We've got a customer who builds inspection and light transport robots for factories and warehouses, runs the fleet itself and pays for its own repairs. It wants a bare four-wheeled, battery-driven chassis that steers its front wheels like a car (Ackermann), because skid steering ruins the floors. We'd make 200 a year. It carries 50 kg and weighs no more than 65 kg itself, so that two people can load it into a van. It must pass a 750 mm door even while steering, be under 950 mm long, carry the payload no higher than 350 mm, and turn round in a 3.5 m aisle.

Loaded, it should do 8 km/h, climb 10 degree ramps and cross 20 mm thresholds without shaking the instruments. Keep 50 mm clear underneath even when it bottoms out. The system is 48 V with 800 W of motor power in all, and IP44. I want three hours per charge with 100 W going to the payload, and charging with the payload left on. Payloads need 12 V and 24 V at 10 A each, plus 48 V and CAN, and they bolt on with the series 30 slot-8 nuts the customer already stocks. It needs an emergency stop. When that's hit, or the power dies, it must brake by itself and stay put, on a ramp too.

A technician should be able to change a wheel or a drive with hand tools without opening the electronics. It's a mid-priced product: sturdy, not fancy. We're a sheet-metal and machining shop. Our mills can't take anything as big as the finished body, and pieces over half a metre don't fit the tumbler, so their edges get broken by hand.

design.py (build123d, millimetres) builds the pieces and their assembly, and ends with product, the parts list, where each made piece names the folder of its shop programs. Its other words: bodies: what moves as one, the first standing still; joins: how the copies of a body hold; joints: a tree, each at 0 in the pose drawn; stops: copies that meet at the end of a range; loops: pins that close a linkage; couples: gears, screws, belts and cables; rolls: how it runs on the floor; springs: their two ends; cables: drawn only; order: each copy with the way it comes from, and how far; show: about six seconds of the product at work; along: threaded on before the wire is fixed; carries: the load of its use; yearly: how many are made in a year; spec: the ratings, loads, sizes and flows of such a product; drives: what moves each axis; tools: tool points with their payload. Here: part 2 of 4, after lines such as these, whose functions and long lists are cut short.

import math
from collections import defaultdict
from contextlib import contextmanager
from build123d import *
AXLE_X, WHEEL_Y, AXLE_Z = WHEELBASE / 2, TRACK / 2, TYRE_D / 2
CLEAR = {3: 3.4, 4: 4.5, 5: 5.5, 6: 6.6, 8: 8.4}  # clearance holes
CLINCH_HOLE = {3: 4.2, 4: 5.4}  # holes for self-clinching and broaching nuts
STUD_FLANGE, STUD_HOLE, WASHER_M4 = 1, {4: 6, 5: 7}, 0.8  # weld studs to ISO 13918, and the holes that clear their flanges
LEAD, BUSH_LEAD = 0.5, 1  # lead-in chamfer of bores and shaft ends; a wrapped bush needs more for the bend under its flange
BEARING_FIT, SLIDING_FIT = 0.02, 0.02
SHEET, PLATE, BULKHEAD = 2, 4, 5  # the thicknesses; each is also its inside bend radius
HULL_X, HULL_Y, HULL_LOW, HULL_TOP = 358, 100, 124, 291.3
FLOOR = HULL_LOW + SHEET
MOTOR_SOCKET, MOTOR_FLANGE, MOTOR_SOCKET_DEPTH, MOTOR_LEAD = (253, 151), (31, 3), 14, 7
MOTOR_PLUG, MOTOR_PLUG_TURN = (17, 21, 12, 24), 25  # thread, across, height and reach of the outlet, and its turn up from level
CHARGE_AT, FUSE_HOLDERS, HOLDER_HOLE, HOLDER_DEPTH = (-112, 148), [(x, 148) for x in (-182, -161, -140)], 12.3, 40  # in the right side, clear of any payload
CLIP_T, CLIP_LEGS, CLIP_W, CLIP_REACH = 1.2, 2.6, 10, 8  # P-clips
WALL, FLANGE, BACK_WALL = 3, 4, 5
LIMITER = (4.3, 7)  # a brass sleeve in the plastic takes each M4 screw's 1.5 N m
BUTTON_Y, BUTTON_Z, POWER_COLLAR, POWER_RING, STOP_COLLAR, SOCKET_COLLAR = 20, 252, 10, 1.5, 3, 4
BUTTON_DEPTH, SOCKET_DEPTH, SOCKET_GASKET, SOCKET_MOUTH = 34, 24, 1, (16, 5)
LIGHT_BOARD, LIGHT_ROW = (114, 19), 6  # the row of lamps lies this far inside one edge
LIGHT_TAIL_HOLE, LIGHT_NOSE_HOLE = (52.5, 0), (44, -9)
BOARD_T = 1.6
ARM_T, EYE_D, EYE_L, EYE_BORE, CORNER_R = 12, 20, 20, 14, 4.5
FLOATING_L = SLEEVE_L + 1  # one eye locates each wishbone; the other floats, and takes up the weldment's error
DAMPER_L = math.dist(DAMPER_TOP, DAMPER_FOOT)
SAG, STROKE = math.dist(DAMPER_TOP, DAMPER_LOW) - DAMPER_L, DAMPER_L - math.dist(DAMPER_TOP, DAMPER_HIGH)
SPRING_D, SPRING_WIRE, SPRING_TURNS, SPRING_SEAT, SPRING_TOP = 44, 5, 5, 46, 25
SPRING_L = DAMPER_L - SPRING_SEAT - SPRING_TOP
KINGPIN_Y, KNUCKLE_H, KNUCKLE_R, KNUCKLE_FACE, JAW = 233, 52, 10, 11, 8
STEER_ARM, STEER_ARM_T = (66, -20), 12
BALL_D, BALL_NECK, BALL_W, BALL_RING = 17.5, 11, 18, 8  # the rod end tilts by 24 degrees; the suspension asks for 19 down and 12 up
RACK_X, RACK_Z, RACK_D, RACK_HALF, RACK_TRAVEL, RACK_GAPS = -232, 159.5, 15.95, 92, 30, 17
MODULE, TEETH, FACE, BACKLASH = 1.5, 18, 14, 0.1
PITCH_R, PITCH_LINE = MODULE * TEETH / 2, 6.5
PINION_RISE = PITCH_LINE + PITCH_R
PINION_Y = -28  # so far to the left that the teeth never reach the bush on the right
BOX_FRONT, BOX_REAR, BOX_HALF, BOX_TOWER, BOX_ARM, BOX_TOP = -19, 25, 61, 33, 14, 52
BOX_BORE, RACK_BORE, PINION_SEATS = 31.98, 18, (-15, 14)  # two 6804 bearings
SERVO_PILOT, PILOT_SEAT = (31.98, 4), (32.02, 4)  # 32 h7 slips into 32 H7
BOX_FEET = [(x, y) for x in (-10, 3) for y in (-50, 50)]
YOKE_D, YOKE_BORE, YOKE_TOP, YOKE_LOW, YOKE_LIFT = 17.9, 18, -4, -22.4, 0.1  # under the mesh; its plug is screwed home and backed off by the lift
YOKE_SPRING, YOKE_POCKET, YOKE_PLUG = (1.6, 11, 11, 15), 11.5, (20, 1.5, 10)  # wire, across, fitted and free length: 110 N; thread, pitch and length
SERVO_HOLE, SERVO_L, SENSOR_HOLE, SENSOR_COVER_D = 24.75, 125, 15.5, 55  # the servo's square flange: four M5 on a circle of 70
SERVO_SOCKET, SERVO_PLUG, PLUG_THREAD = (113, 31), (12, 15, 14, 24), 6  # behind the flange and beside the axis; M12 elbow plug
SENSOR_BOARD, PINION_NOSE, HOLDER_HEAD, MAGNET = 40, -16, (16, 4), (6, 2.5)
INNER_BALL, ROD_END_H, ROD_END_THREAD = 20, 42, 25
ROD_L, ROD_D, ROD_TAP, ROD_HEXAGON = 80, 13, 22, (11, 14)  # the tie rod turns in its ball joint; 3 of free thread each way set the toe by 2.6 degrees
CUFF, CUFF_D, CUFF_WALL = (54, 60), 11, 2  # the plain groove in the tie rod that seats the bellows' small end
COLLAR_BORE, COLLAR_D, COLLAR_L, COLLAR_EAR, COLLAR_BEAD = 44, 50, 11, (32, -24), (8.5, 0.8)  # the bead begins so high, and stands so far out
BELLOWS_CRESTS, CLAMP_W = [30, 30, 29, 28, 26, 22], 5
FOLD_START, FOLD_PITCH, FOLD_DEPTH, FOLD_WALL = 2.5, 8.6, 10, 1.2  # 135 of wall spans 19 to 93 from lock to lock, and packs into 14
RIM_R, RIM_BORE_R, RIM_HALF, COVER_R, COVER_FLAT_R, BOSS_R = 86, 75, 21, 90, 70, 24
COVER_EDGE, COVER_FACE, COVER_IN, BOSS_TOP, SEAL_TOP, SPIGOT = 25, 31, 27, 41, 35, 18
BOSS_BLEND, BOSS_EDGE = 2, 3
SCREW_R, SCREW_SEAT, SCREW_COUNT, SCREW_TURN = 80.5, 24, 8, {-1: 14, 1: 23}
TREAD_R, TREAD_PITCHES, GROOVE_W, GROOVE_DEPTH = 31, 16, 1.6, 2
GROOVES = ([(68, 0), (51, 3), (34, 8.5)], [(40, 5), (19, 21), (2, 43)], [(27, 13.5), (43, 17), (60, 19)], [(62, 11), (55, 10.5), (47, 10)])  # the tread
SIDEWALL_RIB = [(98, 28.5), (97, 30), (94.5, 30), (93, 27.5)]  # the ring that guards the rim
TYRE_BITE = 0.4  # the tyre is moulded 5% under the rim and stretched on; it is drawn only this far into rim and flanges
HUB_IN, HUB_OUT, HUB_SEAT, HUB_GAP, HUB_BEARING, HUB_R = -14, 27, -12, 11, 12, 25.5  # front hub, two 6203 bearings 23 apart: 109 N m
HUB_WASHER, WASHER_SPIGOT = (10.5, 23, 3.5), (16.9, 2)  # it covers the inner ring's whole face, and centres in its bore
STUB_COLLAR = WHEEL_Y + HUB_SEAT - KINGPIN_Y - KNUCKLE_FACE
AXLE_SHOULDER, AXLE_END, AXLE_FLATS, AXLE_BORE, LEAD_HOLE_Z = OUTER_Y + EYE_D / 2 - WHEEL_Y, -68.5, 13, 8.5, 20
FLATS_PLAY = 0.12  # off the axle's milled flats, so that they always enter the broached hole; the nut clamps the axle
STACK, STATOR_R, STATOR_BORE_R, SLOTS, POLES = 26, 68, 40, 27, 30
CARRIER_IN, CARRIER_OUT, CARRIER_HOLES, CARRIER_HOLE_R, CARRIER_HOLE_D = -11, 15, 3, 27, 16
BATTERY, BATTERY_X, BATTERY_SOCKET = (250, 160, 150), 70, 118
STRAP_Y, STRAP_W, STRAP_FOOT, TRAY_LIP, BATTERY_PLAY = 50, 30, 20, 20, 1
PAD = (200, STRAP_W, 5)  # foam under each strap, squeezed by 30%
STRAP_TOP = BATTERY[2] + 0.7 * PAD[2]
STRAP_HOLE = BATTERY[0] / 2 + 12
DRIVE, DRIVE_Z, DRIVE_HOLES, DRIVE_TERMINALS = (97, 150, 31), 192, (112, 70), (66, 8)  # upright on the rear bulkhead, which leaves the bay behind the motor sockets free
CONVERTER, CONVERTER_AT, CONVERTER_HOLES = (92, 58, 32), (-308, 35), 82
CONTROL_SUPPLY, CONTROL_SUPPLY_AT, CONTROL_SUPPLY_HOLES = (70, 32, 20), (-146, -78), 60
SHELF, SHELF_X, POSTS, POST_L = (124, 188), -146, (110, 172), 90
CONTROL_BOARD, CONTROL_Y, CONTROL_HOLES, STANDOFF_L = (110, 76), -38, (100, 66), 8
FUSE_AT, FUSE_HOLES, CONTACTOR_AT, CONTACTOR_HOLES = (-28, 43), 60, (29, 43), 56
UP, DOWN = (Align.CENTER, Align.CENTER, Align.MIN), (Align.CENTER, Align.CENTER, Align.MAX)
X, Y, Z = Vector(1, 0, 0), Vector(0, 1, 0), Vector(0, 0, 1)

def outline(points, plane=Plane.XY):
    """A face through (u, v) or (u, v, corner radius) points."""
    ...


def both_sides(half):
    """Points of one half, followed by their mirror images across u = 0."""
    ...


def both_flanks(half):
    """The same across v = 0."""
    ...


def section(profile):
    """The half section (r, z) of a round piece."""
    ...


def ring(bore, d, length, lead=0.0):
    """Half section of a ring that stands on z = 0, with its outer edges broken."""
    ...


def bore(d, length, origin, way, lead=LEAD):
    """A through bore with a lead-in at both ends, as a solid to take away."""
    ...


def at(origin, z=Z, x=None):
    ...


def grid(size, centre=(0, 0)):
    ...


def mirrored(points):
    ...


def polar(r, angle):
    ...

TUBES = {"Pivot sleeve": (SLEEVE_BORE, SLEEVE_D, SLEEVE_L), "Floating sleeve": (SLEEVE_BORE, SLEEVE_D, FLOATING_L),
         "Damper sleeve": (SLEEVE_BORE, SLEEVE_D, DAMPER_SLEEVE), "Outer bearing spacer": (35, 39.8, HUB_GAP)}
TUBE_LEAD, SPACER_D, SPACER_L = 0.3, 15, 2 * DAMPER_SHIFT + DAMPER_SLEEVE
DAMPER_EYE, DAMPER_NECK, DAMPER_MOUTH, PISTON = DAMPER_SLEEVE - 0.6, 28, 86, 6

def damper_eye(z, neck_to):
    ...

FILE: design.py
def make_damper_body():
    """Its oil, valves and rubber buffer are left out; the piston's room gives the two stops."""
    top, r = DAMPER_MOUTH - 8, SPRING_D / 2
    with BuildPart() as body:
        add(damper_eye(0, DAMPER_NECK))
        revolve(section([(0, DAMPER_NECK), (10, DAMPER_NECK), (12, DAMPER_NECK + 2), (12, SPRING_SEAT - 7), (r - 1, SPRING_SEAT - 3), (r - 1, SPRING_SEAT), (16.5, SPRING_SEAT), (16.5, SPRING_SEAT + 3),
                         (12, SPRING_SEAT + 3), (12, DAMPER_MOUTH), (4.03, DAMPER_MOUTH), (4.03, top), (9, top), (9, top - SAG - PISTON - STROKE), (0, top - SAG - PISTON - STROKE)]), Axis.Z)
    return body.part


def make_damper_rod():
    top, seat, r = DAMPER_MOUTH - 8 - SAG, DAMPER_L - SPRING_TOP, SPRING_D / 2
    with BuildPart() as rod:
        add(damper_eye(DAMPER_L, seat + 4))
        revolve(section([(0, top - PISTON), (8.97, top - PISTON), (8.97, top), (4, top), (4, seat - 12), (10, seat - 12), (12, seat - 3), (16.5, seat - 3), (16.5, seat),
                         (r - 2, seat), (r - 2, seat + 1.5), (12, seat + 4), (0, seat + 4)]), Axis.Z)
    return rod.part


def make_damper_spring():
    r, pitch = (SPRING_D - SPRING_WIRE) / 2, (SPRING_L - SPRING_WIRE) / SPRING_TURNS
    with BuildPart() as spring:
        path = Edge.make_helix(pitch, SPRING_L - SPRING_WIRE, r, (0, 0, SPRING_WIRE / 2))
        with BuildSketch(Plane(path @ 0, z_dir=path % 0)):
            Circle(SPRING_WIRE / 2)
        sweep(path=path, is_frenet=True)
    return spring.part


# ---------------------------------------------------------------- steering

KNUCKLE_PLAN = [(-KNUCKLE_R, -KNUCKLE_R, 9.9), (KNUCKLE_R, -KNUCKLE_R, 9.9), (KNUCKLE_R, KNUCKLE_FACE, 1), (-KNUCKLE_R, KNUCKLE_FACE, 1)]
KINGPIN_PILOT, KINGPIN_TAP = (10, 6), 22  # each kingpin's shoulder stands in a bored pilot, which takes the wheel's side load off its thread


def knuckle_arm():
    """The steering arm in plan, blended into the post."""
    x, y = STEER_ARM
    with BuildSketch() as arm:
        add(outline(KNUCKLE_PLAN))
        add(outline([(0, -6.5), (24, -6.5, 12), (x - 1, y - 12, 8), (x + 12, y - 4, 8), (x + 6, y + 10, 9), (26, KNUCKLE_FACE, 20), (0, KNUCKLE_FACE)]))
        fillet(arm.vertices().filter_by(lambda v: abs(v.Y + 6.5) < 0.01 and v.X < KNUCKLE_R), 6.5)
    return arm.sketch.face()


def make_knuckle():
    """x runs rearward from the kingpin, y out to the wheel. Turned over, it serves the other side."""
    with BuildPart() as knuckle:
        extrude(outline(KNUCKLE_PLAN), KNUCKLE_H / 2, both=True)
        extrude(knuckle_arm(), STEER_ARM_T / 2, both=True)
        with Locations(STEER_ARM):
            Hole(4)  # tapped M8
        with Locations(at((0, 0, KNUCKLE_H / 2)), at((0, 0, -KNUCKLE_H / 2), -Z)):
            Cylinder(4, KINGPIN_TAP, align=DOWN, mode=Mode.SUBTRACT)  # tapped M8
            Cylinder(KINGPIN_PILOT[0] / 2, KINGPIN_PILOT[1], align=DOWN, mode=Mode.SUBTRACT)
            Cone(KINGPIN_PILOT[0] / 2, KINGPIN_PILOT[0] / 2 + LEAD, LEAD, align=DOWN, mode=Mode.SUBTRACT)
        Cylinder(6, 3 * KNUCKLE_FACE, rotation=(90, 0, 0), mode=Mode.SUBTRACT)  # tapped M12
    return knuckle.part


# from the knuckle's face: M12 into the knuckle, a collar with flats, the bearings' seat, M10 for the locknut
JOURNAL_6202, JOURNAL_6203, JOURNAL_6004 = [(d - SLIDING_FIT) / 2 for d in (15, 17, 20)]
STUB_SEAT, STUB_R = STUB_COLLAR + 2 * HUB_BEARING + HUB_GAP - WASHER_SPIGOT[1] - 0.3, 11
STUB_IN = [(5, -19), (6, -18), (6, -3), (4.7, -3), (4.7, 0), (STUB_R, 0)]
STUB_OUT = [(STUB_R, STUB_COLLAR), (JOURNAL_6203, STUB_COLLAR), (JOURNAL_6203, STUB_SEAT - LEAD), (8, STUB_SEAT), (3.9, STUB_SEAT), (3.9, STUB_SEAT + 2.5), (5, STUB_SEAT + 2.5), (5, 51.8), (4, 52.8)]
STUB_FLATS, STUB_FLAT_L = 19, STUB_COLLAR


def make_stub_axle():
    with BuildPart() as stub:
        revolve(section([(0, STUB_IN[0][1]), *STUB_IN, *STUB_OUT, (0, STUB_OUT[-1][1])]), Axis.Z)
        with Locations(*[(s * (STUB_FLATS / 2 + 2), 0, 0) for s in (-1, 1)]):
            Box(4, 20, STUB_FLAT_L, align=UP, mode=Mode.SUBTRACT)
    return stub.part


WASHER_OUTSIDE = [(WASHER_SPIGOT[0] / 2 - TUBE_LEAD, -WASHER_SPIGOT[1]), (WASHER_SPIGOT[0] / 2, TUBE_LEAD - WASHER_SPIGOT[1]), (WASHER_SPIGOT[0] / 2, 0), (HUB_WASHER[1] / 2, 0),
                  (HUB_WASHER[1] / 2, HUB_WASHER[2] - TUBE_LEAD), (HUB_WASHER[1] / 2 - TUBE_LEAD, HUB_WASHER[2])]


def make_hub_washer():
    """It bears on the inner ring at z = 0."""
    with BuildPart() as washer:
        revolve(section([(0, -WASHER_SPIGOT[1]), *WASHER_OUTSIDE, (0, HUB_WASHER[2])]), Axis.Z)
        Hole(HUB_WASHER[0] / 2)
    return washer.part


BOX_LOW = FLOOR - RACK_Z
BOX_PLAN = [(-BOX_HALF, BOX_LOW, 2), (BOX_HALF - 1, BOX_LOW, 2), (BOX_HALF - 1, BOX_ARM, 2), (PINION_Y + BOX_TOWER, BOX_ARM, 8.5), (PINION_Y + BOX_TOWER, BOX_TOP, 6), (-BOX_HALF, BOX_TOP, 6)]  # the bush's flange makes up the 1 on the right
BOX_TAPS, PLUG_TAP = {5: 13, 3: 9.5, 6: 15}, 13.5  # drilled depths, and the length of the plug's thread


def make_rack_housing():
    """About the rack's middle; the pinion's bore runs along x. The rack lies in the yoke under the pinion and in one bush, and passes the bore with room."""
    with BuildPart() as housing:
        extrude(outline(BOX_PLAN, Plane.YZ.offset(BOX_FRONT)), BOX_REAR - BOX_FRONT)
        add([bore(BOX_BORE, BOX_REAR - BOX_FRONT, (BOX_FRONT, PINION_Y, PINION_RISE), X), bore(RACK_BORE, 2 * BOX_HALF - 1, (0, -BOX_HALF, 0), Y)], mode=Mode.SUBTRACT)
        with Locations(at((BOX_REAR, PINION_Y, PINION_RISE), X)):
            Cylinder(PILOT_SEAT[0] / 2, PILOT_SEAT[1], align=DOWN, mode=Mode.SUBTRACT)
        with Locations((0, PINION_Y, BOX_LOW)):
            Cylinder(YOKE_BORE / 2, -BOX_LOW, align=UP, mode=Mode.SUBTRACT)
            Cylinder(YOKE_PLUG[0] / 2, PLUG_TAP, align=UP, mode=Mode.SUBTRACT)  # tapped M20 x 1.5
        for x, way, pitch, d in ((BOX_REAR, X, SERVO_HOLE, 5), (BOX_FRONT, -X, SENSOR_HOLE, 3)):
            with Locations(*[at((x, y, z), way) for y, z in grid((2 * pitch, 2 * pitch), (PINION_Y, PINION_RISE))]):
                Cylinder(d / 2, BOX_TAPS[d], align=DOWN, mode=Mode.SUBTRACT)  # tapped
        with Locations(*[(x, y, BOX_LOW) for x, y in BOX_FEET]):
            Cylinder(3, BOX_TAPS[6], align=UP, mode=Mode.SUBTRACT)  # tapped M6
    return housing.part


YOKE_SEAT = YOKE_LOW - YOKE_LIFT + YOKE_SPRING[2]
YOKE = [(YOKE_D / 2 - LEAD, YOKE_LOW), (YOKE_D / 2, YOKE_LOW + LEAD), (YOKE_D / 2, YOKE_TOP - LEAD), (YOKE_D / 2 - LEAD, YOKE_TOP)]


def make_rack_yoke():
    """About the rack's axis, which runs along y. Its spring presses the rack into the pinion, and so takes up play and wear."""
    with BuildPart() as yoke:
        revolve(section([(0, YOKE_SEAT), (YOKE_POCKET / 2, YOKE_SEAT), (YOKE_POCKET / 2, YOKE_LOW), *YOKE, (0, YOKE_TOP)]), Axis.Z)
        Cylinder(8, 2 * YOKE_D, rotation=(90, 0, 0), mode=Mode.SUBTRACT)
    return yoke.part


def make_yoke_spring():
    wire, d, fitted, _ = YOKE_SPRING
    with BuildPart() as spring:
        revolve(ring(d - 2 * wire, d, fitted), Axis.Z)
    return spring.part


def make_yoke_plug():
    with BuildPart() as plug:
        revolve(ring(0, YOKE_PLUG[0], YOKE_PLUG[2], 1), Axis.Z)
        with BuildSketch(Plane.XY.offset(YOKE_PLUG[2])):
            RegularPolygon(5, 6, major_radius=False)
        extrude(amount=-6, mode=Mode.SUBTRACT)
    return plug.part


RACK_TAP = 20


def make_rack():
    """Along z, with the teeth toward +x."""
    pitch, slope = math.pi * MODULE, math.tan(math.radians(20))
    half = lambda x: pitch / 4 + BACKLASH / 2 + (x - PITCH_LINE) * slope
    root, tip = PITCH_LINE - 1.25 * MODULE, PITCH_LINE + 2 * MODULE
    with BuildPart() as rack:
        r = RACK_D / 2
        revolve(section(both_flanks([(0, RACK_HALF - RACK_TAP), (5, RACK_HALF - RACK_TAP), (5, RACK_HALF), (r - LEAD, RACK_HALF), (r, RACK_HALF - LEAD)])), Axis.Z)  # tapped M10
        with BuildSketch(Plane.XZ):
            with Locations(*[(0, PINION_Y + (k - RACK_GAPS // 2) * pitch) for k in range(RACK_GAPS)]):
                Polygon((root, -half(root)), (tip, -half(tip)), (tip, half(tip)), (root, half(root)), align=None)
        extrude(amount=r, both=True, mode=Mode.SUBTRACT)
    return rack.part


def gear_outline():
    """Involute teeth, one of them on +x."""
    base, tip, root = PITCH_R * math.cos(math.radians(20)), PITCH_R + MODULE, PITCH_R - 1.25 * MODULE
    involute = lambda r: math.degrees(math.tan(math.acos(base / r)) - math.acos(base / r))
    half = lambda r: 90 / TEETH - math.degrees(BACKLASH / 2 / PITCH_R) + involute(PITCH_R) - involute(r)
    radii, edges = [base + (tip - base) * k / 4 for k in range(5)], []
    for k in range(TEETH):
        a, b = k * 360 / TEETH, (k + 1) * 360 / TEETH
        rise, fall = [[Vector(*polar(r, a + s * half(r))) for r in radii] for s in (-1, 1)]
        edges += [Edge.make_line(polar(root, a - half(base)), rise[0]), Edge.make_spline(rise), Edge.make_three_point_arc(rise[-1], polar(tip, a), fall[-1]),
                  Edge.make_spline(fall[::-1]), Edge.make_line(fall[0], polar(root, a + half(base))),
                  Edge.make_three_point_arc(polar(root, a + half(base)), polar(root, (a + b) / 2), polar(root, b - half(base)))]
    return Face(Wire(edges))


PINION_BORE, PINION_KEY, PINION_SHOULDER, JOURNAL = 12.02, (4, 7.8), 11.4, 20.01
PINION_FRONT = [(10 - LEAD, PINION_NOSE), (JOURNAL / 2, PINION_NOSE + LEAD), (JOURNAL / 2, PINION_SEATS[0] + 7), (PINION_SHOULDER, PINION_SEATS[0] + 7)]
PINION_REAR = [(PINION_SHOULDER, PINION_SEATS[1]), (JOURNAL / 2, PINION_SEATS[1]), (JOURNAL / 2, PINION_SEATS[1] + 7 - LEAD), (10 - LEAD, PINION_SEATS[1] + 7)]


def make_pinion():
    with BuildPart() as pinion:
        revolve(section([(0, PINION_NOSE), *PINION_FRONT, *PINION_REAR, (0, PINION_REAR[-1][1])]), Axis.Z)
        extrude(gear_outline(), FACE / 2, both=True)
        Hole(PINION_BORE / 2)
        Box(PINION_KEY[1], PINION_KEY[0], 60, align=(Align.MIN, Align.CENTER, Align.CENTER), mode=Mode.SUBTRACT)  # DIN 6885 keyway
    return pinion.part


HOLDER = [(HOLDER_HEAD[0] / 2, -HOLDER_HEAD[1]), (HOLDER_HEAD[0] / 2, 0), (5.99, 0), (5.99, 5 - LEAD), (5.99 - LEAD, 5)]
MAGNET_POCKET = MAGNET[0] + 0.1


def make_magnet_holder():
    with BuildPart() as holder:  # keeps the sensor's magnet clear of the steel pinion
        floor = MAGNET[1] - HOLDER_HEAD[1]
        revolve(section([(0, floor), (MAGNET_POCKET / 2, floor), (MAGNET_POCKET / 2, -HOLDER_HEAD[1]), *HOLDER, (0, HOLDER[-1][1])]), Axis.Z)
    return holder.part


SENSOR_SPIGOT = PINION_SEATS[0] - BOX_FRONT - 0.1
SENSOR_COVER = [(BOX_BORE / 2 - 0.02 - LEAD, -SENSOR_SPIGOT), (BOX_BORE / 2 - 0.02, LEAD - SENSOR_SPIGOT), (BOX_BORE / 2 - 0.02, 0), (SENSOR_COVER_D / 2 - 1, 0), (SENSOR_COVER_D / 2 - 1, PLATE)]
SENSOR_WINDOW = 26


def make_sensor_cover():
    with BuildPart() as cover:  # holds the front bearing and carries the angle board
        revolve(section([(SENSOR_WINDOW / 2, -SENSOR_SPIGOT), *SENSOR_COVER, (SENSOR_WINDOW / 2, PLATE)]), Axis.Z)
        with GridLocations(2 * SENSOR_HOLE, 2 * SENSOR_HOLE, 2, 2):
            Hole(CLEAR[3] / 2)
    return cover.part


def make_bellows_collar():
    ear, r, (seat, bead) = math.hypot(*COLLAR_EAR), COLLAR_D / 2, COLLAR_BEAD
    with BuildPart() as collar:
        with BuildSketch():
            Circle(r + 3)
            SlotCenterToCenter(2 * ear, 2 * LIMITER[1])
            fillet(vertices().filter_by(lambda v: abs(math.hypot(v.X, v.Y) - r - 3) < 0.01), 6)
        extrude(amount=WALL)
        revolve(section([(0, 0), (r, 0), (r, seat), (r + bead, seat + 1), (r + bead, COLLAR_L - 1), (r - 0.5, COLLAR_L), (0, COLLAR_L)]), Axis.Z)
        Hole(COLLAR_BORE / 2)
        with Locations((ear, 0), (-ear, 0)):
            Cylinder(LIMITER[1], FLANGE, align=UP)
            Hole(LIMITER[1] / 2)
    return collar.part


def tie_rod_ends(side):
    return (Vector(RACK_X, side * (RACK_HALF + INNER_BALL), RACK_Z),
            Vector(STEER_ARM[0] - AXLE_X, side * (KINGPIN_Y + STEER_ARM[1]), AXLE_Z + STEER_ARM_T / 2 + BALL_W / 2))


TIE_ROD = tie_rod_ends(1)[1] - tie_rod_ends(1)[0]


def make_bellows():
    """Along z from the hull's side; it leans toward +x with the tie rod."""
    lean, ball = TIE_ROD.get_angle(Y), Vector(0, 0, RACK_HALF + INNER_BALL - HULL_Y)
    way = lambda share: Vector(math.sin(math.radians(lean * share)), 0, math.cos(math.radians(lean * share)))
    big, small, (seat, bead), flank = COLLAR_D / 2 - 0.2, CUFF_D / 2 - 0.1, COLLAR_BEAD, 2.6  # both cuffs are stretched on

    def skin(inside):
        """Circles of the outer or the inner face: on the collar, along the folds, and on the rod."""
        wall, shift, crests = (0, 1, [r - FOLD_WALL for r in BELLOWS_CRESTS]) if inside else (CUFF_WALL, 0, BELLOWS_CRESTS)
        fold = [(shift, 0), (flank - shift, 0), (2 * flank - shift, FOLD_DEPTH), (FOLD_PITCH - flank + shift, FOLD_DEPTH)]
        folds = [(FOLD_START + FOLD_PITCH * k + s, r - depth) for k, r in enumerate(crests) for s, depth in fold][:-2]
        on_collar = [(WALL + 0.5, big), (seat, big), (seat + 1, big + bead), (COLLAR_L + 1, big + bead)]
        on_rod = [(CUFF[0] - 1.5, ROD_D / 2 + 0.5)] * inside + [(s, small + wall) for s in CUFF]
        rows = [*[(Z * z, Z, r + wall) for z, r in on_collar], *[(ball + way(1) * s, way(min(s / 30, 1)), r) for s, r in folds + on_rod]]
        return [Face(Wire.make_circle(r, Plane(centre, x_dir=Y, z_dir=normal))) for centre, normal, r in rows]

    with BuildPart() as bellows:
        loft(skin(False), ruled=True)
        loft(skin(True), ruled=True, mode=Mode.SUBTRACT)
    return bellows.part


def make_bellows_clip():
    """A spring band: pinched by its tabs, it lets the tie rod turn in the bellows."""
    bore_d = CUFF_D + 2 * CUFF_WALL - 0.5
    with BuildPart() as clip:
        revolve(ring(bore_d, bore_d + 1.2, CLAMP_W), Axis.Z)
        with PolarLocations(bore_d / 2 + 2.2, 2, 60, 120):
            Box(4, 0.6, CLAMP_W, align=UP)
    return clip.part


def make_bellows_clamp():
    with BuildPart() as clamp:
        revolve(ring(COLLAR_D + 3.2, COLLAR_D + 4.4, CLAMP_W), Axis.Z)
        with Locations((COLLAR_D / 2 + 3.2, 0, 0)):
            Box(2.6, 4, CLAMP_W, align=UP)  # the crimped ear
    return clamp.part


def make_inner_joint_socket():
    """The ball's centre is the origin; the M10 stud points to -z."""
    with BuildPart() as socket:
        revolve(section([(0, -INNER_BALL - 14), (4.2, -INNER_BALL - 14), (5, -INNER_BALL - 13), (5, -INNER_BALL), (11, -INNER_BALL), (11, 3), (9, 4.5), (7.5, 4.5), (0, -3)]), Axis.Z)
        with Locations((11.5, 0, -INNER_BALL + 2), (-11.5, 0, -INNER_BALL + 2)):
            Box(4, 20, 9, align=UP, mode=Mode.SUBTRACT)  # spanner flats
        Sphere(7.53, mode=Mode.SUBTRACT)
    return socket.part


def make_tie_rod():
    r, groove, (flats, hexagon) = ROD_D / 2, CUFF_D / 2, ROD_HEXAGON
    with BuildPart() as rod:
        Sphere(7.5)
        revolve(section([(0, 0), (3.2, 0), (3.2, 11), (4, 14), (4, CUFF[0] - 7), (r, CUFF[0] - 3), (r, CUFF[0] - 1), (groove, CUFF[0]), (groove, CUFF[1]), (r, CUFF[1] + 1), (r, ROD_L - hexagon), (0, ROD_L - hexagon)]), Axis.Z)
        with BuildSketch(Plane.XY.offset(ROD_L)):
            RegularPolygon(flats / 2, 6, major_radius=False)
        extrude(amount=-hexagon)
        with Locations((0, 0, ROD_L)):
            Hole(4, ROD_TAP)  # tapped M8
    return rod.part


def make_rod_end_body():
    """Male rod end M8 for large angles, with the shank of ISO 12240-4: the ball's bore runs along y, the shank points to -z."""
    with BuildPart() as body:
        Cylinder(12, BALL_RING, rotation=(90, 0, 0))
        fillet(body.edges().filter_by(GeomType.CIRCLE), 1.2)
        revolve(section([(0, -ROD_END_H), (3.2, -ROD_END_H), (4, 0.8 - ROD_END_H), (4, ROD_END_THREAD - ROD_END_H), (BALL_RING / 2 - 0.2, -10.5), (0, -10.5)]), Axis.Z)
        Sphere(BALL_D / 2 + 0.03, mode=Mode.SUBTRACT)
    return body.part


def make_rod_end_ball():
    with BuildPart() as ball:
        Sphere(BALL_D / 2)
        Cylinder(BALL_NECK / 2, BALL_W, rotation=(90, 0, 0))
        Cylinder(4, BALL_W, rotation=(90, 0, 0), mode=Mode.SUBTRACT)
    return ball.part


def make_servo_case():
    """Its flange lies on z = 0, the shaft points to +z."""
    with BuildPart() as case:
        with BuildSketch():
            RectangleRounded(60, 60, 5)
            with GridLocations(2 * SERVO_HOLE, 2 * SERVO_HOLE, 2, 2):
                Circle(CLEAR[5] / 2, mode=Mode.SUBTRACT)
        extrude(amount=-8)
        revolve(section([(0, -SERVO_L), (27, -SERVO_L), (28.5, 2 - SERVO_L), (28.5, 24 - SERVO_L), (27.5, 24 - SERVO_L), (27.5, -55), (28.5, -55), (28.5, -8), (SERVO_PILOT[0] / 2, -8),
                         (SERVO_PILOT[0] / 2, SERVO_PILOT[1] - LEAD), (SERVO_PILOT[0] / 2 - LEAD, SERVO_PILOT[1]), (13, SERVO_PILOT[1]), (13, 3), (0, 3)]), Axis.Z)
        revolve(section([(0, -12), (9, -12), (9, -8), (6.02, -8), (6.02, 4), (0, 4)]), Axis.Z, mode=Mode.SUBTRACT)
        with Locations(at((0, -SERVO_SOCKET[1], -SERVO_SOCKET[0]), -Y)):  # socket for supply and CAN
            Cylinder(8, 6, align=DOWN)
            Cylinder(SERVO_PLUG[0] / 2, PLUG_THREAD, align=UP)
    return case.part


def make_servo_shaft():
    with BuildPart() as shaft:
        revolve(section([(0, -12), (8.9, -12), (8.9, -8), (6, -8), (6, 33.5), (5.5, 34), (0, 34)]), Axis.Z)
        with BuildSketch(Plane.YZ.offset(3.5)):  # its key
            with Locations((0, 21)):
                SlotOverall(20, PINION_KEY[0] - 0.02, rotation=90)
        extrude(amount=4)
    return shaft.part


# ---------------------------------------------------------------- wheels and hub motors

COVER_OUTSIDE = [(BOSS_R, COVER_FACE, BOSS_BLEND), (COVER_FLAT_R, COVER_FACE), (COVER_R, COVER_EDGE), (COVER_R, RIM_HALF)]
COVER_SPIGOT = [(COVER_R, RIM_HALF), (RIM_BORE_R - 0.02, RIM_HALF), (RIM_BORE_R - 0.02, SPIGOT + LEAD), (RIM_BORE_R - 0.02 - LEAD, SPIGOT)]
COVER_DISH = [(71, SPIGOT), (66, COVER_IN, 4)]
OUTER_BOSS = (BOSS_R, BOSS_TOP, BOSS_EDGE)
SEAT_6202, SEAT_6203, SEAT_6004 = [(d - BEARING_FIT) / 2 for d in (35, 40, 42)]
ENCODER, ENCODER_Z, ENCODER_GAP = (44, 56, 3), COVER_IN + 0.7, 0.8

ENCODER_SEAT = [(ENCODER[1] / 2 + 0.03, COVER_IN), (ENCODER[1] / 2 + 0.03, ENCODER_Z)]  # turned, to centre the ring and set its air gap
OUTER_SEAT = [(18, ENCODER_Z), (SEAT_6202, ENCODER_Z + LEAD), (SEAT_6202, COVER_IN + 11), (14.5, COVER_IN + 11), (14.5, BOSS_TOP - 2.5)]  # 6202
INNER_BOSS = [(BOSS_R - 1, SEAL_TOP), (BOSS_R, SEAL_TOP - 1)]
INNER_SEAT = [(21.5, 14), (SEAT_6004, 14 + LEAD), (SEAT_6004, 26), (17.5, 26), (17.5, SEAL_TOP - LEAD), (18, SEAL_TOP)]  # 6004 and the seal
INNER_HUB = [(29, COVER_IN, 3), (27, 14)]


def cover(profile):
    with BuildPart() as piece:
        revolve(section(profile), Axis.Z)
        with Locations((0, 0, COVER_FACE)):
            with PolarLocations(SCREW_R, SCREW_COUNT):
                CounterBoreHole(CLEAR[4] / 2, 4, COVER_FACE - SCREW_SEAT, COVER_FACE - RIM_HALF)
    return piece.part


def make_outer_cover():
    return cover([(0, BOSS_TOP), OUTER_BOSS, *COVER_OUTSIDE, *COVER_SPIGOT[1:], *COVER_DISH, *ENCODER_SEAT, *OUTER_SEAT, (0, OUTER_SEAT[-1][1])])


def make_inner_cover():
    return cover([*INNER_BOSS, *COVER_OUTSIDE, *COVER_SPIGOT[1:], *COVER_DISH, *INNER_HUB, *INNER_SEAT])


RIM_TAP = 14
RIM_OUTSIDE = [(RIM_R - 1, RIM_HALF), (RIM_R, RIM_HALF - 1), (RIM_R, 1 - RIM_HALF), (RIM_R - 1, -RIM_HALF)]


def make_motor_rim():
    with BuildPart() as rim:
        revolve(section([(0, RIM_HALF), *RIM_OUTSIDE, (0, -RIM_HALF)]), Axis.Z)
        add(bore(2 * RIM_BORE_R, 2 * RIM_HALF, (0, 0, -RIM_HALF), Z), mode=Mode.SUBTRACT)
        with Locations(at((0, 0, RIM_HALF), Z, X), at((0, 0, -RIM_HALF), -Z, X)):
            with PolarLocations(SCREW_R, SCREW_COUNT):
                Cylinder(2, RIM_TAP, align=DOWN, mode=Mode.SUBTRACT)  # tapped M4
    return rim.part


CLIP_Z, CLIP_GROOVE = HUB_SEAT + 2 * HUB_BEARING + HUB_GAP, (42.5, 1.85)  # DIN 472
WHEEL_FLANGE = -24
WHEEL_RIM = [*RIM_OUTSIDE[:2], (RIM_R, -RIM_HALF), (COVER_R, -RIM_HALF), (COVER_R, WHEEL_FLANGE + 1), (COVER_R - 1, WHEEL_FLANGE)]
WHEEL_DISH = [(76.5, WHEEL_FLANGE), (72.7, -16), (71.9, 3.5, 4), (HUB_R + 0.6, -2, 4), (HUB_R, HUB_IN)]  # the disc feeds the 14 thick rim: it is 13 thick there, and thickens to 16 at the hub and its riser
WHEEL_SEAT = [(17.5, HUB_IN), (17.5, HUB_SEAT), (SEAT_6203, HUB_SEAT), (SEAT_6203, CLIP_Z), (CLIP_GROOVE[0] / 2, CLIP_Z), (CLIP_GROOVE[0] / 2, CLIP_Z + CLIP_GROOVE[1]),
              (SEAT_6203, CLIP_Z + CLIP_GROOVE[1]), (SEAT_6203, HUB_OUT - LEAD), (20 + LEAD, HUB_OUT)]
WHEEL_FACE = [(HUB_R, HUB_OUT), (HUB_R + 1, 14.5, 3), (70, 16, 2), (71, SPIGOT - 0.5)]
WHEEL_REGISTER = [(RIM_BORE_R, SPIGOT - 0.5), (RIM_BORE_R, RIM_HALF - LEAD), (RIM_BORE_R + LEAD, RIM_HALF)]


def make_front_wheel():
    with BuildPart() as wheel:
        revolve(section([*WHEEL_RIM, *WHEEL_DISH, *WHEEL_SEAT, *WHEEL_FACE, *WHEEL_REGISTER]), Axis.Z)
        with PolarLocations(SCREW_R, SCREW_COUNT):
            with Locations((0, 0, RIM_HALF)):
                Cylinder(2, RIM_TAP, align=DOWN, mode=Mode.SUBTRACT)  # tapped M4
            Hole(1.65)
    return wheel.part


def tread_groove(path, side):
    """A flat-sided groove through three (angle across the tread, angle round the wheel) points."""
    normals = [Vector(*polar(math.cos(math.radians(across)), turn), side * math.sin(math.radians(across))) for across, turn in path]
    a, b, c = points = [Vector(*polar(AXLE_Z - TREAD_R, turn), 0) + n * TREAD_R for (_, turn), n in zip(path, normals)]
    wide = (c - a).cross(normals[1]).normalized()
    out = wide.cross(c - a).normalized()
    floor = [p - wide * (wide.dot(p - b) + GROOVE_W / 2) - out * sink for p, sink in zip(points, (0.8, GROOVE_DEPTH, 0.8))]
    rim = Wire([Edge.make_three_point_arc(*floor), *Wire.make_polygon([floor[2], floor[2] + out * 15, floor[0] + out * 15, floor[0]], False).edges()])
    return Solid.extrude(Face(rim), wide * GROOVE_W)


def make_tyre():
    shoulder_r, shoulder_z = polar(TREAD_R, 72)
    wall = [(AXLE_Z - TREAD_R + shoulder_r, shoulder_z), *SIDEWALL_RIB, (COVER_R + 0.4, COVER_EDGE), (COVER_R + 0.4, RIM_HALF + TYRE_BITE), (RIM_R - TYRE_BITE, RIM_HALF + TYRE_BITE)]
    with BuildPart() as tyre:
        with BuildSketch(Plane.XZ):
            with BuildLine():
                Polyline(*both_flanks(wall))
                Spline(*[(AXLE_Z - TREAD_R + r, z) for r, z in (polar(TREAD_R, 18 * k) for k in range(-4, 5))])
            make_face()
        revolve(axis=Axis.Z)
        cutters = [tread_groove(path, side).rotate(Axis.Z, 90 / TREAD_PITCHES * side) for path in GROOVES for side in (-1, 1)]
        add([cutter.rotate(Axis.Z, 360 * k / TREAD_PITCHES) for cutter in cutters for k in range(TREAD_PITCHES)], mode=Mode.SUBTRACT, clean=False)
    return tyre.part


AXLE_TIP, AXLE_STEP = COVER_IN + 10.5, COVER_IN - 0.2  # the wheel floats by 0.2, so that its covers cannot pinch the bearings
AXLE_INNER = [(7, AXLE_END), (8, AXLE_END + 1), (8, -56), (6.9, -56), (6.9, -53.5), (8, -53.5), (8, AXLE_SHOULDER), (9.4, AXLE_SHOULDER), (JOURNAL_6004, AXLE_SHOULDER + 1.5), (JOURNAL_6004, -14), (13, -14)]
AXLE_OUTER = [(13, CARRIER_IN), (10, CARRIER_IN), (10, AXLE_STEP - LEAD), (10 - LEAD, AXLE_STEP), (JOURNAL_6202, AXLE_STEP), (JOURNAL_6202, AXLE_TIP - LEAD), (7, AXLE_TIP)]
KEY, KEY_Z, KEY_DEPTH, LEAD_HOLE = (20, 6), 1, 3.5, 8


def make_motor_axle():
    with BuildPart() as axle:  # hollow for the motor's lead
        revolve(section([(AXLE_BORE / 2, AXLE_END), *AXLE_INNER, *AXLE_OUTER, (0, AXLE_TIP), (0, LEAD_HOLE_Z + 5.5), (AXLE_BORE / 2, LEAD_HOLE_Z + 4)]), Axis.Z)
        with Locations(*[(s * ((AXLE_FLATS - FLATS_PLAY) / 2 + 2), 0, AXLE_SHOULDER) for s in (-1, 1)]):
            Box(4, 20, AXLE_SHOULDER - AXLE_END, align=DOWN, mode=Mode.SUBTRACT)
        with BuildSketch(Plane.YZ.offset(10 - KEY_DEPTH)):
            with Locations((0, KEY_Z)):
                SlotOverall(*KEY, rotation=90)
        extrude(amount=KEY_DEPTH, mode=Mode.SUBTRACT)
        with Locations(at((0, 0, LEAD_HOLE_Z), -X)):
            Cylinder(LEAD_HOLE / 2, 12, align=UP, mode=Mode.SUBTRACT)
    return axle.part


CARRIER_RIM = [(STATOR_BORE_R - 0.03 - LEAD, CARRIER_IN), (STATOR_BORE_R - 0.03, CARRIER_IN + LEAD), (STATOR_BORE_R - 0.03, STACK / 2), (STATOR_BORE_R + 2, STACK / 2), (STATOR_BORE_R + 2, CARRIER_OUT)]
CARRIER_BORE, CARRIER_KEY = 19.96, 12.8


def make_stator_carrier():
    with BuildPart() as carrier:
        revolve(section([(0, CARRIER_IN), *CARRIER_RIM, (0, CARRIER_OUT)]), Axis.Z)
        add(bore(CARRIER_BORE, CARRIER_OUT - CARRIER_IN, (0, 0, CARRIER_IN), Z), mode=Mode.SUBTRACT)
        Box(CARRIER_KEY, KEY[1], 60, align=(Align.MIN, Align.CENTER, Align.CENTER), mode=Mode.SUBTRACT)  # DIN 6885 keyway
        with PolarLocations(CARRIER_HOLE_R, CARRIER_HOLES, 60):
            Hole(CARRIER_HOLE_D / 2)
    return carrier.part


def make_stator_stack():
    with BuildPart() as stack:
        with BuildSketch():
            Circle(STATOR_R)
            with PolarLocations(0, SLOTS, 180 / SLOTS):
                Polygon(*both_flanks([(46, 2.3), (STATOR_R - 3, 4.5), (STATOR_R - 2, 1), (STATOR_R + 1, 1)]), align=None, mode=Mode.SUBTRACT)
            Circle(STATOR_BORE_R, mode=Mode.SUBTRACT)
        extrude(amount=STACK / 2, both=True)
    return stack.part


def make_stator_windings():
    with BuildPart() as windings:
        with BuildSketch(Plane.YZ.offset(47)) as turns:
            RectangleRounded(10.4, STACK + 11, 5)
            Rectangle(6.4, STACK + 0.1, mode=Mode.SUBTRACT)
        coil = Solid.extrude(turns.sketch.face(), X * 17)
        add([coil.rotate(Axis.Z, 360 * k / SLOTS) for k in range(SLOTS)], clean=False)
        revolve(ring(90, 97, 3).moved(Pos(0, 0, -STACK / 2 - 6)), Axis.Z, clean=False)  # the star point and phase links
    return windings.part


def make_hall_board():
    with BuildPart() as board:
        revolve(ring(100, 2 * STATOR_R - 1, BOARD_T), Axis.Z, 70)
        with PolarLocations(STATOR_R - 1.5, 3, 19, 3 * 480 / POLES):  # 240 electrical degrees apart, hanging beside the magnets
            Box(1.5, 4, 5.4, align=DOWN)
    return board.part


def make_magnet_ring():
    with BuildPart() as rotor:
        revolve(ring(143, 2 * RIM_BORE_R - 0.05, 2 * SPIGOT - 0.2, LEAD).moved(Pos(0, 0, 0.1 - SPIGOT)), Axis.Z)
        with PolarLocations(STATOR_R + 2.3, POLES):
            Box(3.4, 13.4, STACK + 2)
    return rotor.part


def make_encoder_ring():
    with BuildPart() as track:
        revolve(ring(*ENCODER), Axis.Z)
    return track.part


def make_encoder_reader():
    with BuildPart() as reader:
        Box(16, 20, ENCODER_Z - ENCODER[2] - ENCODER_GAP - CARRIER_OUT, align=UP)
        fillet(reader.edges().filter_by(Axis.Z), 2)
    return reader.part


# ---------------------------------------------------------------- battery and electrics


def make_battery_tray():
    half = BATTERY[1] / 2 + BATTERY_PLAY
    with BuildPart() as tray:
        lips = both_sides([(half, TRAY_LIP), (half + SHEET, TRAY_LIP), (half + SHEET, 0, 2 * SHEET)])
        extrude(outline([*lips, (-half, SHEET, SHEET), (half, SHEET, SHEET)], Plane.YZ), BATTERY[0] / 2 + STRAP_FOOT, both=True)
        with GridLocations(2 * STRAP_HOLE, 2 * STRAP_Y, 2, 2):
            Hole(STUD_HOLE[5] / 2)
    return tray.part


def make_battery_strap():
    x, toe, top = BATTERY[0] / 2 + BATTERY_PLAY, BATTERY[0] / 2 + STRAP_FOOT, STRAP_TOP
    half = [(x, top, SHEET), (x, 0, 2 * SHEET), (toe, 0), (toe, SHEET), (x + SHEET, SHEET, SHEET), (x + SHEET, top + SHEET, 2 * SHEET)]
    with BuildPart() as strap:
        extrude(outline(both_sides(half), Plane.XZ), STRAP_W / 2, both=True)
        with Locations((STRAP_HOLE, 0), (-STRAP_HOLE, 0)):
            Hole(CLEAR[5] / 2)
    return strap.part


def make_battery_pad():
    with BuildPart() as pad:
        Box(*PAD, align=DOWN)
    return pad.part


SHELF_UNITS = [(x, y + s * pitch / 2) for (x, y), pitch in ((FUSE_AT, FUSE_HOLES), (CONTACTOR_AT, CONTACTOR_HOLES)) for s in (-1, 1)]


def make_shelf():
    with BuildPart() as shelf:
        with BuildSketch():
            RectangleRounded(*SHELF, 5)
            for places, d in ((grid(POSTS), CLEAR[5]), (grid(CONTROL_HOLES, (0, CONTROL_Y)), CLINCH_HOLE[3]), (SHELF_UNITS, CLINCH_HOLE[4])):
                with Locations(*places):
                    Circle(d / 2, mode=Mode.SUBTRACT)
            with Locations((0, SHELF[1] / 2), (0, -SHELF[1] / 2)):  # ways for the looms
                RectangleRounded(80, 24, 6, mode=Mode.SUBTRACT)
        extrude(amount=SHEET)
    return shelf.part


def bare_board(size, holes, centre=(0, 0), nuts=()):
    with BuildPart() as board:
        with Locations(centre):
            Box(*size, BOARD_T, align=UP)
        fillet(board.edges().filter_by(Axis.Z), 2)
        for place in holes:
            with Locations(place):
                Hole(CLINCH_HOLE[3] / 2 if place in nuts else 1.6)
    return board.part


LIGHT_CENTRE, LIGHT_HOLES, LIGHT_NUTS = (0, LIGHT_ROW - LIGHT_BOARD[1] / 2), mirrored([LIGHT_TAIL_HOLE, LIGHT_NOSE_HOLE]), mirrored([LIGHT_TAIL_HOLE])


def make_control_board():
    return bare_board(CONTROL_BOARD, grid(CONTROL_HOLES))


def make_angle_board():
    return bare_board((SENSOR_BOARD, SENSOR_BOARD), grid((2 * SENSOR_HOLE, 2 * SENSOR_HOLE)))


def make_light_board():
    return bare_board(LIGHT_BOARD, LIGHT_HOLES, LIGHT_CENTRE, LIGHT_NUTS)


def make_battery():
    with BuildPart() as battery:
        Box(*BATTERY, align=UP)
        fillet(battery.edges(), 4)
        with Locations((-BATTERY[0] / 2, 0, BATTERY_SOCKET)):
            Box(16, 44, 18)  # keyed sockets: supply, charge, wake and CAN
        with BuildSketch(Plane.XZ):  # its carrying handle, between the straps
            with Locations((0, BATTERY[2])):
                RectangleRounded(130, 18, 6)
                RectangleRounded(110, 12, 3, mode=Mode.SUBTRACT)
        extrude(amount=12, both=True)
    return battery.part


def make_motor_drive():
    with BuildPart() as drive:
        Box(*DRIVE, align=UP)
        with Locations((0, 0, DRIVE[2])):
            with GridLocations(8, 0, 10, 1):
                Box(4, DRIVE[1] - 40, 6, align=DOWN, mode=Mode.SUBTRACT)  # fins
        Box(DRIVE_HOLES[0] + 14, DRIVE[1], 3, align=UP)  # flange
        with GridLocations(*DRIVE_HOLES, 2, 2):
            Hole(STUD_HOLE[4] / 2)
        with Locations(*[(0, s * DRIVE_TERMINALS[0], DRIVE[2]) for s in (-1, 1)]):
            Box(76, 12, DRIVE_TERMINALS[1], align=UP)  # plug-in terminals
    return drive.part


def footed_unit(size, pitch, foot=10, hole=CLEAR[4]):
    """A box between two feet, which lie along x."""
    with BuildPart() as unit:
        Box(size[0] - 2 * foot, size[1], size[2], align=UP)
        fillet(unit.edges().filter_by(Axis.Z), 3)
        Box(size[0], 18, 3, align=UP)
        with Locations((pitch / 2, 0), (-pitch / 2, 0)):
            Hole(hole / 2)
    return unit.part


def make_converter():
    with BuildPart() as converter:
        add(footed_unit(CONVERTER, CONVERTER_HOLES, 12, STUD_HOLE[4]))
        with Locations((0, 0, CONVERTER[2])):
            with GridLocations(0, 7, 1, 7):
                Box(CONVERTER[0], 3.5, 7, align=DOWN, mode=Mode.SUBTRACT)  # fins
    return converter.part


def make_control_converter():
    return footed_unit(CONTROL_SUPPLY, CONTROL_SUPPLY_HOLES, 11, STUD_HOLE[4])


def make_fuse_block():
    with BuildPart() as block:
        add(footed_unit((FUSE_HOLES + 10, 48, 18), FUSE_HOLES))
        with Locations((0, 0, 18)):
            with Locations(*[(6.5 * k - 12, 0) for k in range(5)]):
                Box(4, 11, 8, align=UP)  # blade fuses; the sixth way is spare
            with Locations((-20, 17), (-20, -17)):
                Cylinder(4, 10, align=UP)  # studs for the battery's leads
    return block.part


def make_contactor():
    with BuildPart() as contactor:
        add(footed_unit((CONTACTOR_HOLES + 10, 42, 40), CONTACTOR_HOLES))
        with Locations((12, 0, 40), (-12, 0, 40)):
            Cylinder(5, 5, align=UP)  # terminals
    return contactor.part


def make_receiver():
    with BuildPart() as receiver:
        Box(44, 24, 12, align=UP)
        fillet(receiver.edges().filter_by(Axis.Z), 3)
    return receiver.part


def make_panel_barrel(collar_d, collar_h, depth):
    """The body of a unit for a 22 mm hole (IEC 60947-5-1); the panel's front is z = 0."""
    with BuildPart() as barrel:
        revolve(section([(0, -depth), (9, -depth), (9, -14), (11, -14), (11, 0), (collar_d / 2, 0), (collar_d / 2, collar_h - 1), (collar_d / 2 - 1, collar_h), (0, collar_h)]), Axis.Z)
    return barrel.part


def make_panel_nut(d, flats, high):
    with BuildPart() as nut:
        with BuildSketch():
            RegularPolygon(flats / 2, 6, major_radius=False)
            Circle(d / 2, mode=Mode.SUBTRACT)
        extrude(amount=high)
    return nut.part


def make_stop_head():
    """It stays inside the rear tyres, so that backing into a wall doesn't strike it."""
    with BuildPart() as head:
        revolve(section([(0, 0), (9, 0), (9, 3), (14, 4), (14, 10, 2.5), (0, 11)]), Axis.Z)
    return head.part


def make_power_cap():
    with BuildPart() as cap:
        revolve(section([(0, 0), (7.5, 0), (7.5, POWER_RING, 0.6), (0, POWER_RING + 0.3)]), Axis.Z)
    return cap.part


def make_capped_socket():
    with BuildPart() as socket:
        add(make_panel_barrel(27, SOCKET_COLLAR, SOCKET_DEPTH))
        with Locations((0, 0, SOCKET_COLLAR)):
            Hole(SOCKET_MOUTH[0] / 2, SOCKET_MOUTH[1])
    return socket.part


def make_socket_cap():
    with BuildPart() as cap:
        Cylinder(13, 6, align=UP)
        fillet(cap.edges().group_by(Axis.Z)[-1], 1.5)
        Cylinder(SOCKET_MOUTH[0] / 2, SOCKET_MOUTH[1] - 1, align=DOWN)
        with Locations((14, 0, 3)):
            Cylinder(3, 10, rotation=(90, 0, 0))  # its hinge
    return cap.part


def make_host_socket():
    with BuildPart() as socket:
        add(make_panel_barrel(26, 2, SOCKET_DEPTH))
        with BuildSketch(Plane.XY.offset(2)):  # a flat rubber cap, with its tether and its pull tab
            Circle(12)
            SlotOverall(34, 9)
        extrude(amount=3.5)
        fillet(socket.edges().group_by(Axis.Z)[-1], 1)
    return socket.part


def make_motor_socket():
    with BuildPart() as socket:
        revolve(section([(0, -MOTOR_SOCKET_DEPTH), (11, -MOTOR_SOCKET_DEPTH), (11, 0), (MOTOR_FLANGE[0] / 2, 0), (MOTOR_FLANGE[0] / 2, MOTOR_FLANGE[1], 1.5),
                         (MOTOR_PLUG[0] / 2, MOTOR_FLANGE[1]), (MOTOR_PLUG[0] / 2, MOTOR_FLANGE[1] + PLUG_THREAD), (0, MOTOR_FLANGE[1] + PLUG_THREAD)]), Axis.Z)
    return socket.part


def make_elbow_plug(thread_d, d, height, reach):
    """Keyed, with a coupling nut that seats on z = 0; its lead leaves along +x."""
    with BuildPart() as plug:
        revolve(section([(thread_d / 2, 0), (d / 2, 0), (d / 2, PLUG_THREAD + 1), (0.4 * d, PLUG_THREAD + 2), (0.4 * d, height + 6.5, 3), (0, height + 6.5), (0, PLUG_THREAD + 0.5), (thread_d / 2, PLUG_THREAD + 0.5)]), Axis.Z)
        with Locations(at((0, 0, height), X)):
            Cone(5.4, 4.5, reach, align=UP)
    return plug.part


def make_fuse_holder():
    with BuildPart() as holder:
        revolve(section([(0, -HOLDER_DEPTH), (5.5, -HOLDER_DEPTH), (5.5, -10), (6, -10), (6, 0), (9, 0), (9, 3), (7.5, 3), (7.5, 11, 1.5), (0, 11)]), Axis.Z)
    return holder.part


def make_marker_lamp():
    with BuildPart() as lamp:
        revolve(section([(0, 0), (2.9, 0), (2.9, 1), (2.5, 1), (2.5, 8.6, 2.4), (0, 8.6)]), Axis.Z)
        Box(3, 0.5, 4, align=DOWN)
    return lamp.part


# ---------------------------------------------------------------- standard parts

BUTTON_HEAD = {3: (5.7, 1.65, 2), 4: (7.6, 2.2, 2.5), 5: (9.5, 2.75, 3), 6: (10.5, 3.3, 4)}  # diameter, height, key
CAP_HEAD = {3: (5.5, 3, 2.5), 4: (7, 4, 3), 5: (8.5, 5, 4), 8: (13, 8, 6)}
BEARINGS = {6202: (15, 21.4, 35, 11), 6203: (17, 24.4, 40, HUB_BEARING), 6004: (20, 27, 42, 12), 6804: (20, 23.8, 32, 7)}  # bore, inner ring, outside, width


def socket_screw(d, length, head, key):
    with BuildPart() as screw:
        revolve(section([(0, -length), (0.39 * d, -length), (d / 2, 0.11 * d - length), (d / 2, 0), *head, (0, head[-1][1])]), Axis.Z)
        with BuildSketch(Plane.XY.offset(head[-1][1])):
            RegularPolygon(key / 2, 6, major_radius=False)
        extrude(amount=-0.55 * head[-1][1], mode=Mode.SUBTRACT)
    return screw.part


def make_button_screw(d, length):
    across, high, key = BUTTON_HEAD[d]
    return socket_screw(d, length, [(across / 2, 0), (across / 2, 0.15 * high), (0.39 * across, 0.72 * high, 0.3 * across), (0.62 * key, high)], key)


def make_flanged_screw(length):
    """ISO 7380-2 M4."""
    return socket_screw(4, length, [(4.7, 0), (4.7, 0.8), (3.6, 0.8), (2.8, 1.8, 1.5), (1.55, 2.2)], 2.5)


def make_cap_screw(d, length):
    across, high, key = CAP_HEAD[d]
    return socket_screw(d, length, [(across / 2, 0), (across / 2, 0.9 * high), (0.45 * across, high)], key)


def make_low_head_bolt(length):
    """DIN 7984 M8."""
    return socket_screw(8, length, [(6.5, 0), (6.5, 4.5), (6, 5)], 5)


def make_kingpin():
    """ISO 7379 shoulder screw 10 x 16, M8."""
    return socket_screw(8, 13, [(4.99, 0), (4.99, 16), (8, 16), (8, 22.4), (7.4, 23)], 5)


def make_nut(d, flats, high, collar=0):
    with BuildPart() as nut:
        with BuildSketch():
            RegularPolygon(flats / 2, 6, major_radius=False)
        extrude(amount=high)
        revolve(ring(0, 1.16 * flats, high, 0.08 * flats), Axis.Z, mode=Mode.INTERSECT)
        if collar:
            revolve(section([(0, high), (0.47 * flats, high), (0.4 * flats, high + collar), (0, high + collar)]), Axis.Z)
        Hole(d / 2)
    return nut.part


def make_flange_nut():
    """M4; the teeth under its flange are left out."""
    with BuildPart() as nut:
        add(make_nut(4, 7, 4.6))
        revolve(section([(2, 0), (5, 0), (5, 0.8), (3.4, 1.5), (2, 1.5)]), Axis.Z)
    return nut.part


def make_plain_ring(bore_d, d, length):
    with BuildPart() as piece:
        revolve(ring(bore_d, d, length), Axis.Z)
    return piece.part


def make_clinch_nut(d, across, high, shank=0.9):
    with BuildPart() as nut:
        revolve(section([(d / 2, -shank), (CLINCH_HOLE[d] / 2, -shank), (CLINCH_HOLE[d] / 2, 0), (across / 2, 0), (across / 2, high), (d / 2, high)]), Axis.Z)
    return nut.part


def make_shelf_post():
    with BuildPart() as post:
        with BuildSketch():
            RegularPolygon(4, 6, major_radius=False)
        extrude(amount=POST_L)
        with Locations((0, 0, 0), (0, 0, POST_L)):
            Cylinder(2.5, 28, mode=Mode.SUBTRACT)
    return post.part


def make_flanged_bush(bore_d, d, length, flange):
    """The flange seats on z = 0, the body points to -z. As sold it is larger than its reamed seat; it is drawn as pressed in."""
    with BuildPart() as bush:
        revolve(section([(bore_d / 2, 1 - length), (d / 2 - 0.2, 1 - length), (d / 2, 1.6 - length), (d / 2, 0), (flange / 2, 0), (flange / 2, 1), (bore_d / 2 + 0.4, 1), (bore_d / 2, 0.6)]), Axis.Z)
    return bush.part


def make_inner_ring(number):
    bore_d, inner, _, width = BEARINGS[number]
    with BuildPart() as inner_ring:
        Cylinder(inner / 2, width, align=UP)
        add(bore(bore_d, width, (0, 0, 0), Z, 0.3), mode=Mode.SUBTRACT)
    return inner_ring.part


def make_outer_ring(number):
    _, inner, d, width = BEARINGS[number]
    with BuildPart() as outer:
        revolve(ring(inner + 0.1, d, width, 0.3), Axis.Z)
    return outer.part


def make_circlip():
    with BuildPart() as clip:
        revolve(ring(35, CLIP_GROOVE[0], 1.75), Axis.Z, 325)
    return clip.part


def make_shaft_seal():
    with BuildPart() as seal:
        revolve(section([(17, 0), (17.5, 0.7), (17.5, 6.3), (17, 7), (15.5, 7), (15.4, 2), (12.1, 2), (12.5, 6.2), (11.6, 6.6), (10, 5), (11.4, 2), (11.5, 0)]), Axis.Z)
    return seal.part


def make_grommet(hole, panel_t, cable_d, ways=((0, 0),)):
    r = hole / 2
    with BuildPart() as grommet:
        revolve(section([(r - 2, -2), (r + 0.4, -2), (r + 1.2, -1), (r + 1.2, 0), (r, 0), (r, panel_t), (r + 3, panel_t), (r + 3, panel_t + 1.2), (r + 2, panel_t + 2), (r - 3, panel_t + 2),
                         (r - 3.5, panel_t + 1), (0, panel_t + 1), (0, panel_t), (r - 2, panel_t)]), Axis.Z)
        with Locations(*ways):
            Hole(cable_d / 2)
    return grommet.part


def make_key():
    with BuildPart() as key:
        with BuildSketch():
            SlotOverall(*KEY)
        extrude(amount=KEY[1])
    return key.part


def make_stud(d, pitch, length):
    with BuildPart() as stud:
        Cylinder(d / 2 + 0.75, STUD_FLANGE, align=UP)
        chamfer(stud.edges().group_by(Axis.Z)[-1], 0.25)
        Cylinder(d / 2 - 0.33 * pitch, 2, align=UP)
        with Locations((0, 0, 2)):
            Cylinder(d / 2, length - 2, align=UP)
        chamfer(stud.edges().group_by(Axis.Z)[-1], 0.6 * pitch)
    return stud.part


def make_tapping_screw():
    with BuildPart() as screw:
        revolve(section([(0, -9.5), (0.3, -9.5), (1.45, -7.2), (1.45, 0), (2.75, 0), (2.75, 1.4), (1.8, 2.4), (0, 2.4)]), Axis.Z)
        with Locations((0, 0, 2.4)):
            Box(3, 0.7, 2.6, mode=Mode.SUBTRACT)
            Box(0.7, 3, 2.6, mode=Mode.SUBTRACT)
    return screw.part


def make_p_clip(d):
    """The cable runs along y above the origin, the screw stands at +x."""
    r, bend, screw = (d + CLIP_T) / 2, 1 + CLIP_T / 2, d / 2 + CLIP_REACH
    middle, upper, end = r + CLIP_T / 2, CLIP_LEGS - CLIP_T / 2, screw + 5
    fall = math.degrees(math.asin((middle - upper - bend) / (r + bend)))
    knee = polar(r + bend, fall)[0]
    with BuildPart() as clip:
        with BuildLine(Plane.XZ) as path:
            Line((end, CLIP_T / 2), (0, CLIP_T / 2))
            CenterArc((0, middle), r, -90, -270 - fall)
            CenterArc((knee, upper + bend), bend, 180 - fall, 90 + fall)
            Line((knee, upper), (end, upper))
        with BuildSketch(Plane((end, 0, CLIP_T / 2), x_dir=Y, z_dir=-X)):
            Rectangle(CLIP_W, CLIP_T)
        sweep(path=path.line)
        with Locations((screw, 0)):
            Cylinder(2.2, 10, mode=Mode.SUBTRACT)
        fillet(clip.edges().filter_by(Axis.Z).group_by(Axis.X)[-1], 0.4 * CLIP_W)
    return clip.part


# ---------------------------------------------------------------- where each copy goes, and when

PLACES, BODIES = defaultdict(list), defaultdict(list)
ORDER, JOINS, JOINTS, LOOPS, STOPS, SPRINGS, DRIVES, WHEELS = [], [], [], [], [], [], [], []
benches = [ORDER]
SIDES = (-1, 1)
FLIP = Rot(180, 0, 0)
# None is used on ASA, which it would crack. There the M4 screws bear on brass sleeves and have a dry nylon patch all round, which also seals their threads;
# the M3 screws get 0.15 N m, which is 15 MPa under the head, and a drop of neutral silicone.
THREADLOCK = "glue"
SEALANT = "glue"  # a bead of neutral silicone between faces that screws hold together


def copy(piece, body, place):
    PLACES[piece].append(place)
    BODIES[body].append(f"{piece}-{len(PLACES[piece])}")
    return BODIES[body][-1]


def step(names, way=None, travel=0, path=None):
    how = {"path": [rounded(move) for move in path]} if path else {"from": rounded(way), "travel": travel} if travel else {}
    benches[-1].append({"put": list(names), **how})


def rounded(vector):
    return [round(v, 5) for v in vector]


def way_of(place, way=Z):
    """A direction of a placed piece, in the robot's frame."""
    return (place * Pos(way)).position - place.position


def fit(piece, body, places, travel=0, way=Z, join=None):
    """Copies that come in along one of their own directions, and may be joined to a copy that is there. Returns the last one's name."""
    by_way = defaultdict(list)
    for place in places if isinstance(places, list) else [places]:
        name = copy(piece, body, place)
        by_way[tuple(rounded(way_of(place, way)))].append(name)
        if join:
            JOINS.append([name, *join])
    for direction, names in by_way.items():
        step(names, direction, travel)
    return name


@contextmanager
def bench(name, way=None, travel=0, path=None):
    """What is built aside, and then goes in as one."""
    benches.append([])
    yield
    steps = benches.pop()
    benches[-1].append({"group": name, "steps": steps})
    step([f"@{name}"], way, travel, path)


def joint(name, kind, parent, place, axis, **more):
    JOINTS.append({"name": name, "type": kind, "on": parent, "moves": name, "at": rounded(place.position), "axis": rounded(axis), **more})


def locked_bolt(piece, length, grip, body, head):
    """An M8 bolt with its washer and locknut."""
    fit(piece, body, head, length + 2)
    fit("Washer M8", body, head * Pos(0, 0, -grip) * FLIP, length - grip)
    fit("Locknut M8", body, head * Pos(0, 0, -grip - 1.6) * FLIP, length - grip - 1.6)


def sealed_screws(screw, seal, seats, travel, join=None):
    fit(seal, "hull", seats, travel)
    fit(screw, "hull", [seat * Pos(0, 0, 1) for seat in seats], travel, join=join)


def bushed_eye(link, body, pin_body, middle, sleeve="Pivot sleeve"):
    """Two flanged bushes in an eye whose axis is z, and the sleeve that they turn on."""
    fit("Pivot bush", body, [middle * turn * Pos(0, 0, EYE_L / 2) for turn in (Rot(), FLIP)], 10, join=(link, "press"))
    fit(sleeve, pin_body, middle * Pos(0, 0, -TUBES[sleeve][2] / 2), FLOATING_L + 2)


def bearing(number, inner_body, outer_body, place, travel, way=Z):
    rings = copy(f"Inner ring {number}", inner_body, place), copy(f"Outer ring {number}", outer_body, place)
    step(rings, way_of(place, way), travel)
    return rings


def lying(plane, lift, thickness):
    """Where a flat piece lies that is drawn with the height as y: its inner face is lift above the plane."""
    return plane.location * Pos(0, 0, lift) * (Pos() if plane.y_dir.Z > 0 else Pos(0, 0, thickness) * FLIP)


def level(points, z, way=Z):
    return [at((x, y, z), way, X) for x, y in points]


def across(points, x, way):
    return [at((x, y, z), way, Y) for y, z in points]


def panel_unit(place, thickness, depth, parts, nut="Panel nut", outside=(), inside=()):
    """Returns the names of its parts. outside and inside are the rest of its way and its nut's, where these have corners."""
    names = [copy(piece, "hull", place * Pos(0, 0, z)) for piece, z in parts.items()]
    step(names, path=[way_of(place) * (depth + 4), *outside])
    step([copy(nut, "hull", place * Pos(0, 0, -thickness) * FLIP)], path=[way_of(place) * -depth, *inside])
    return names
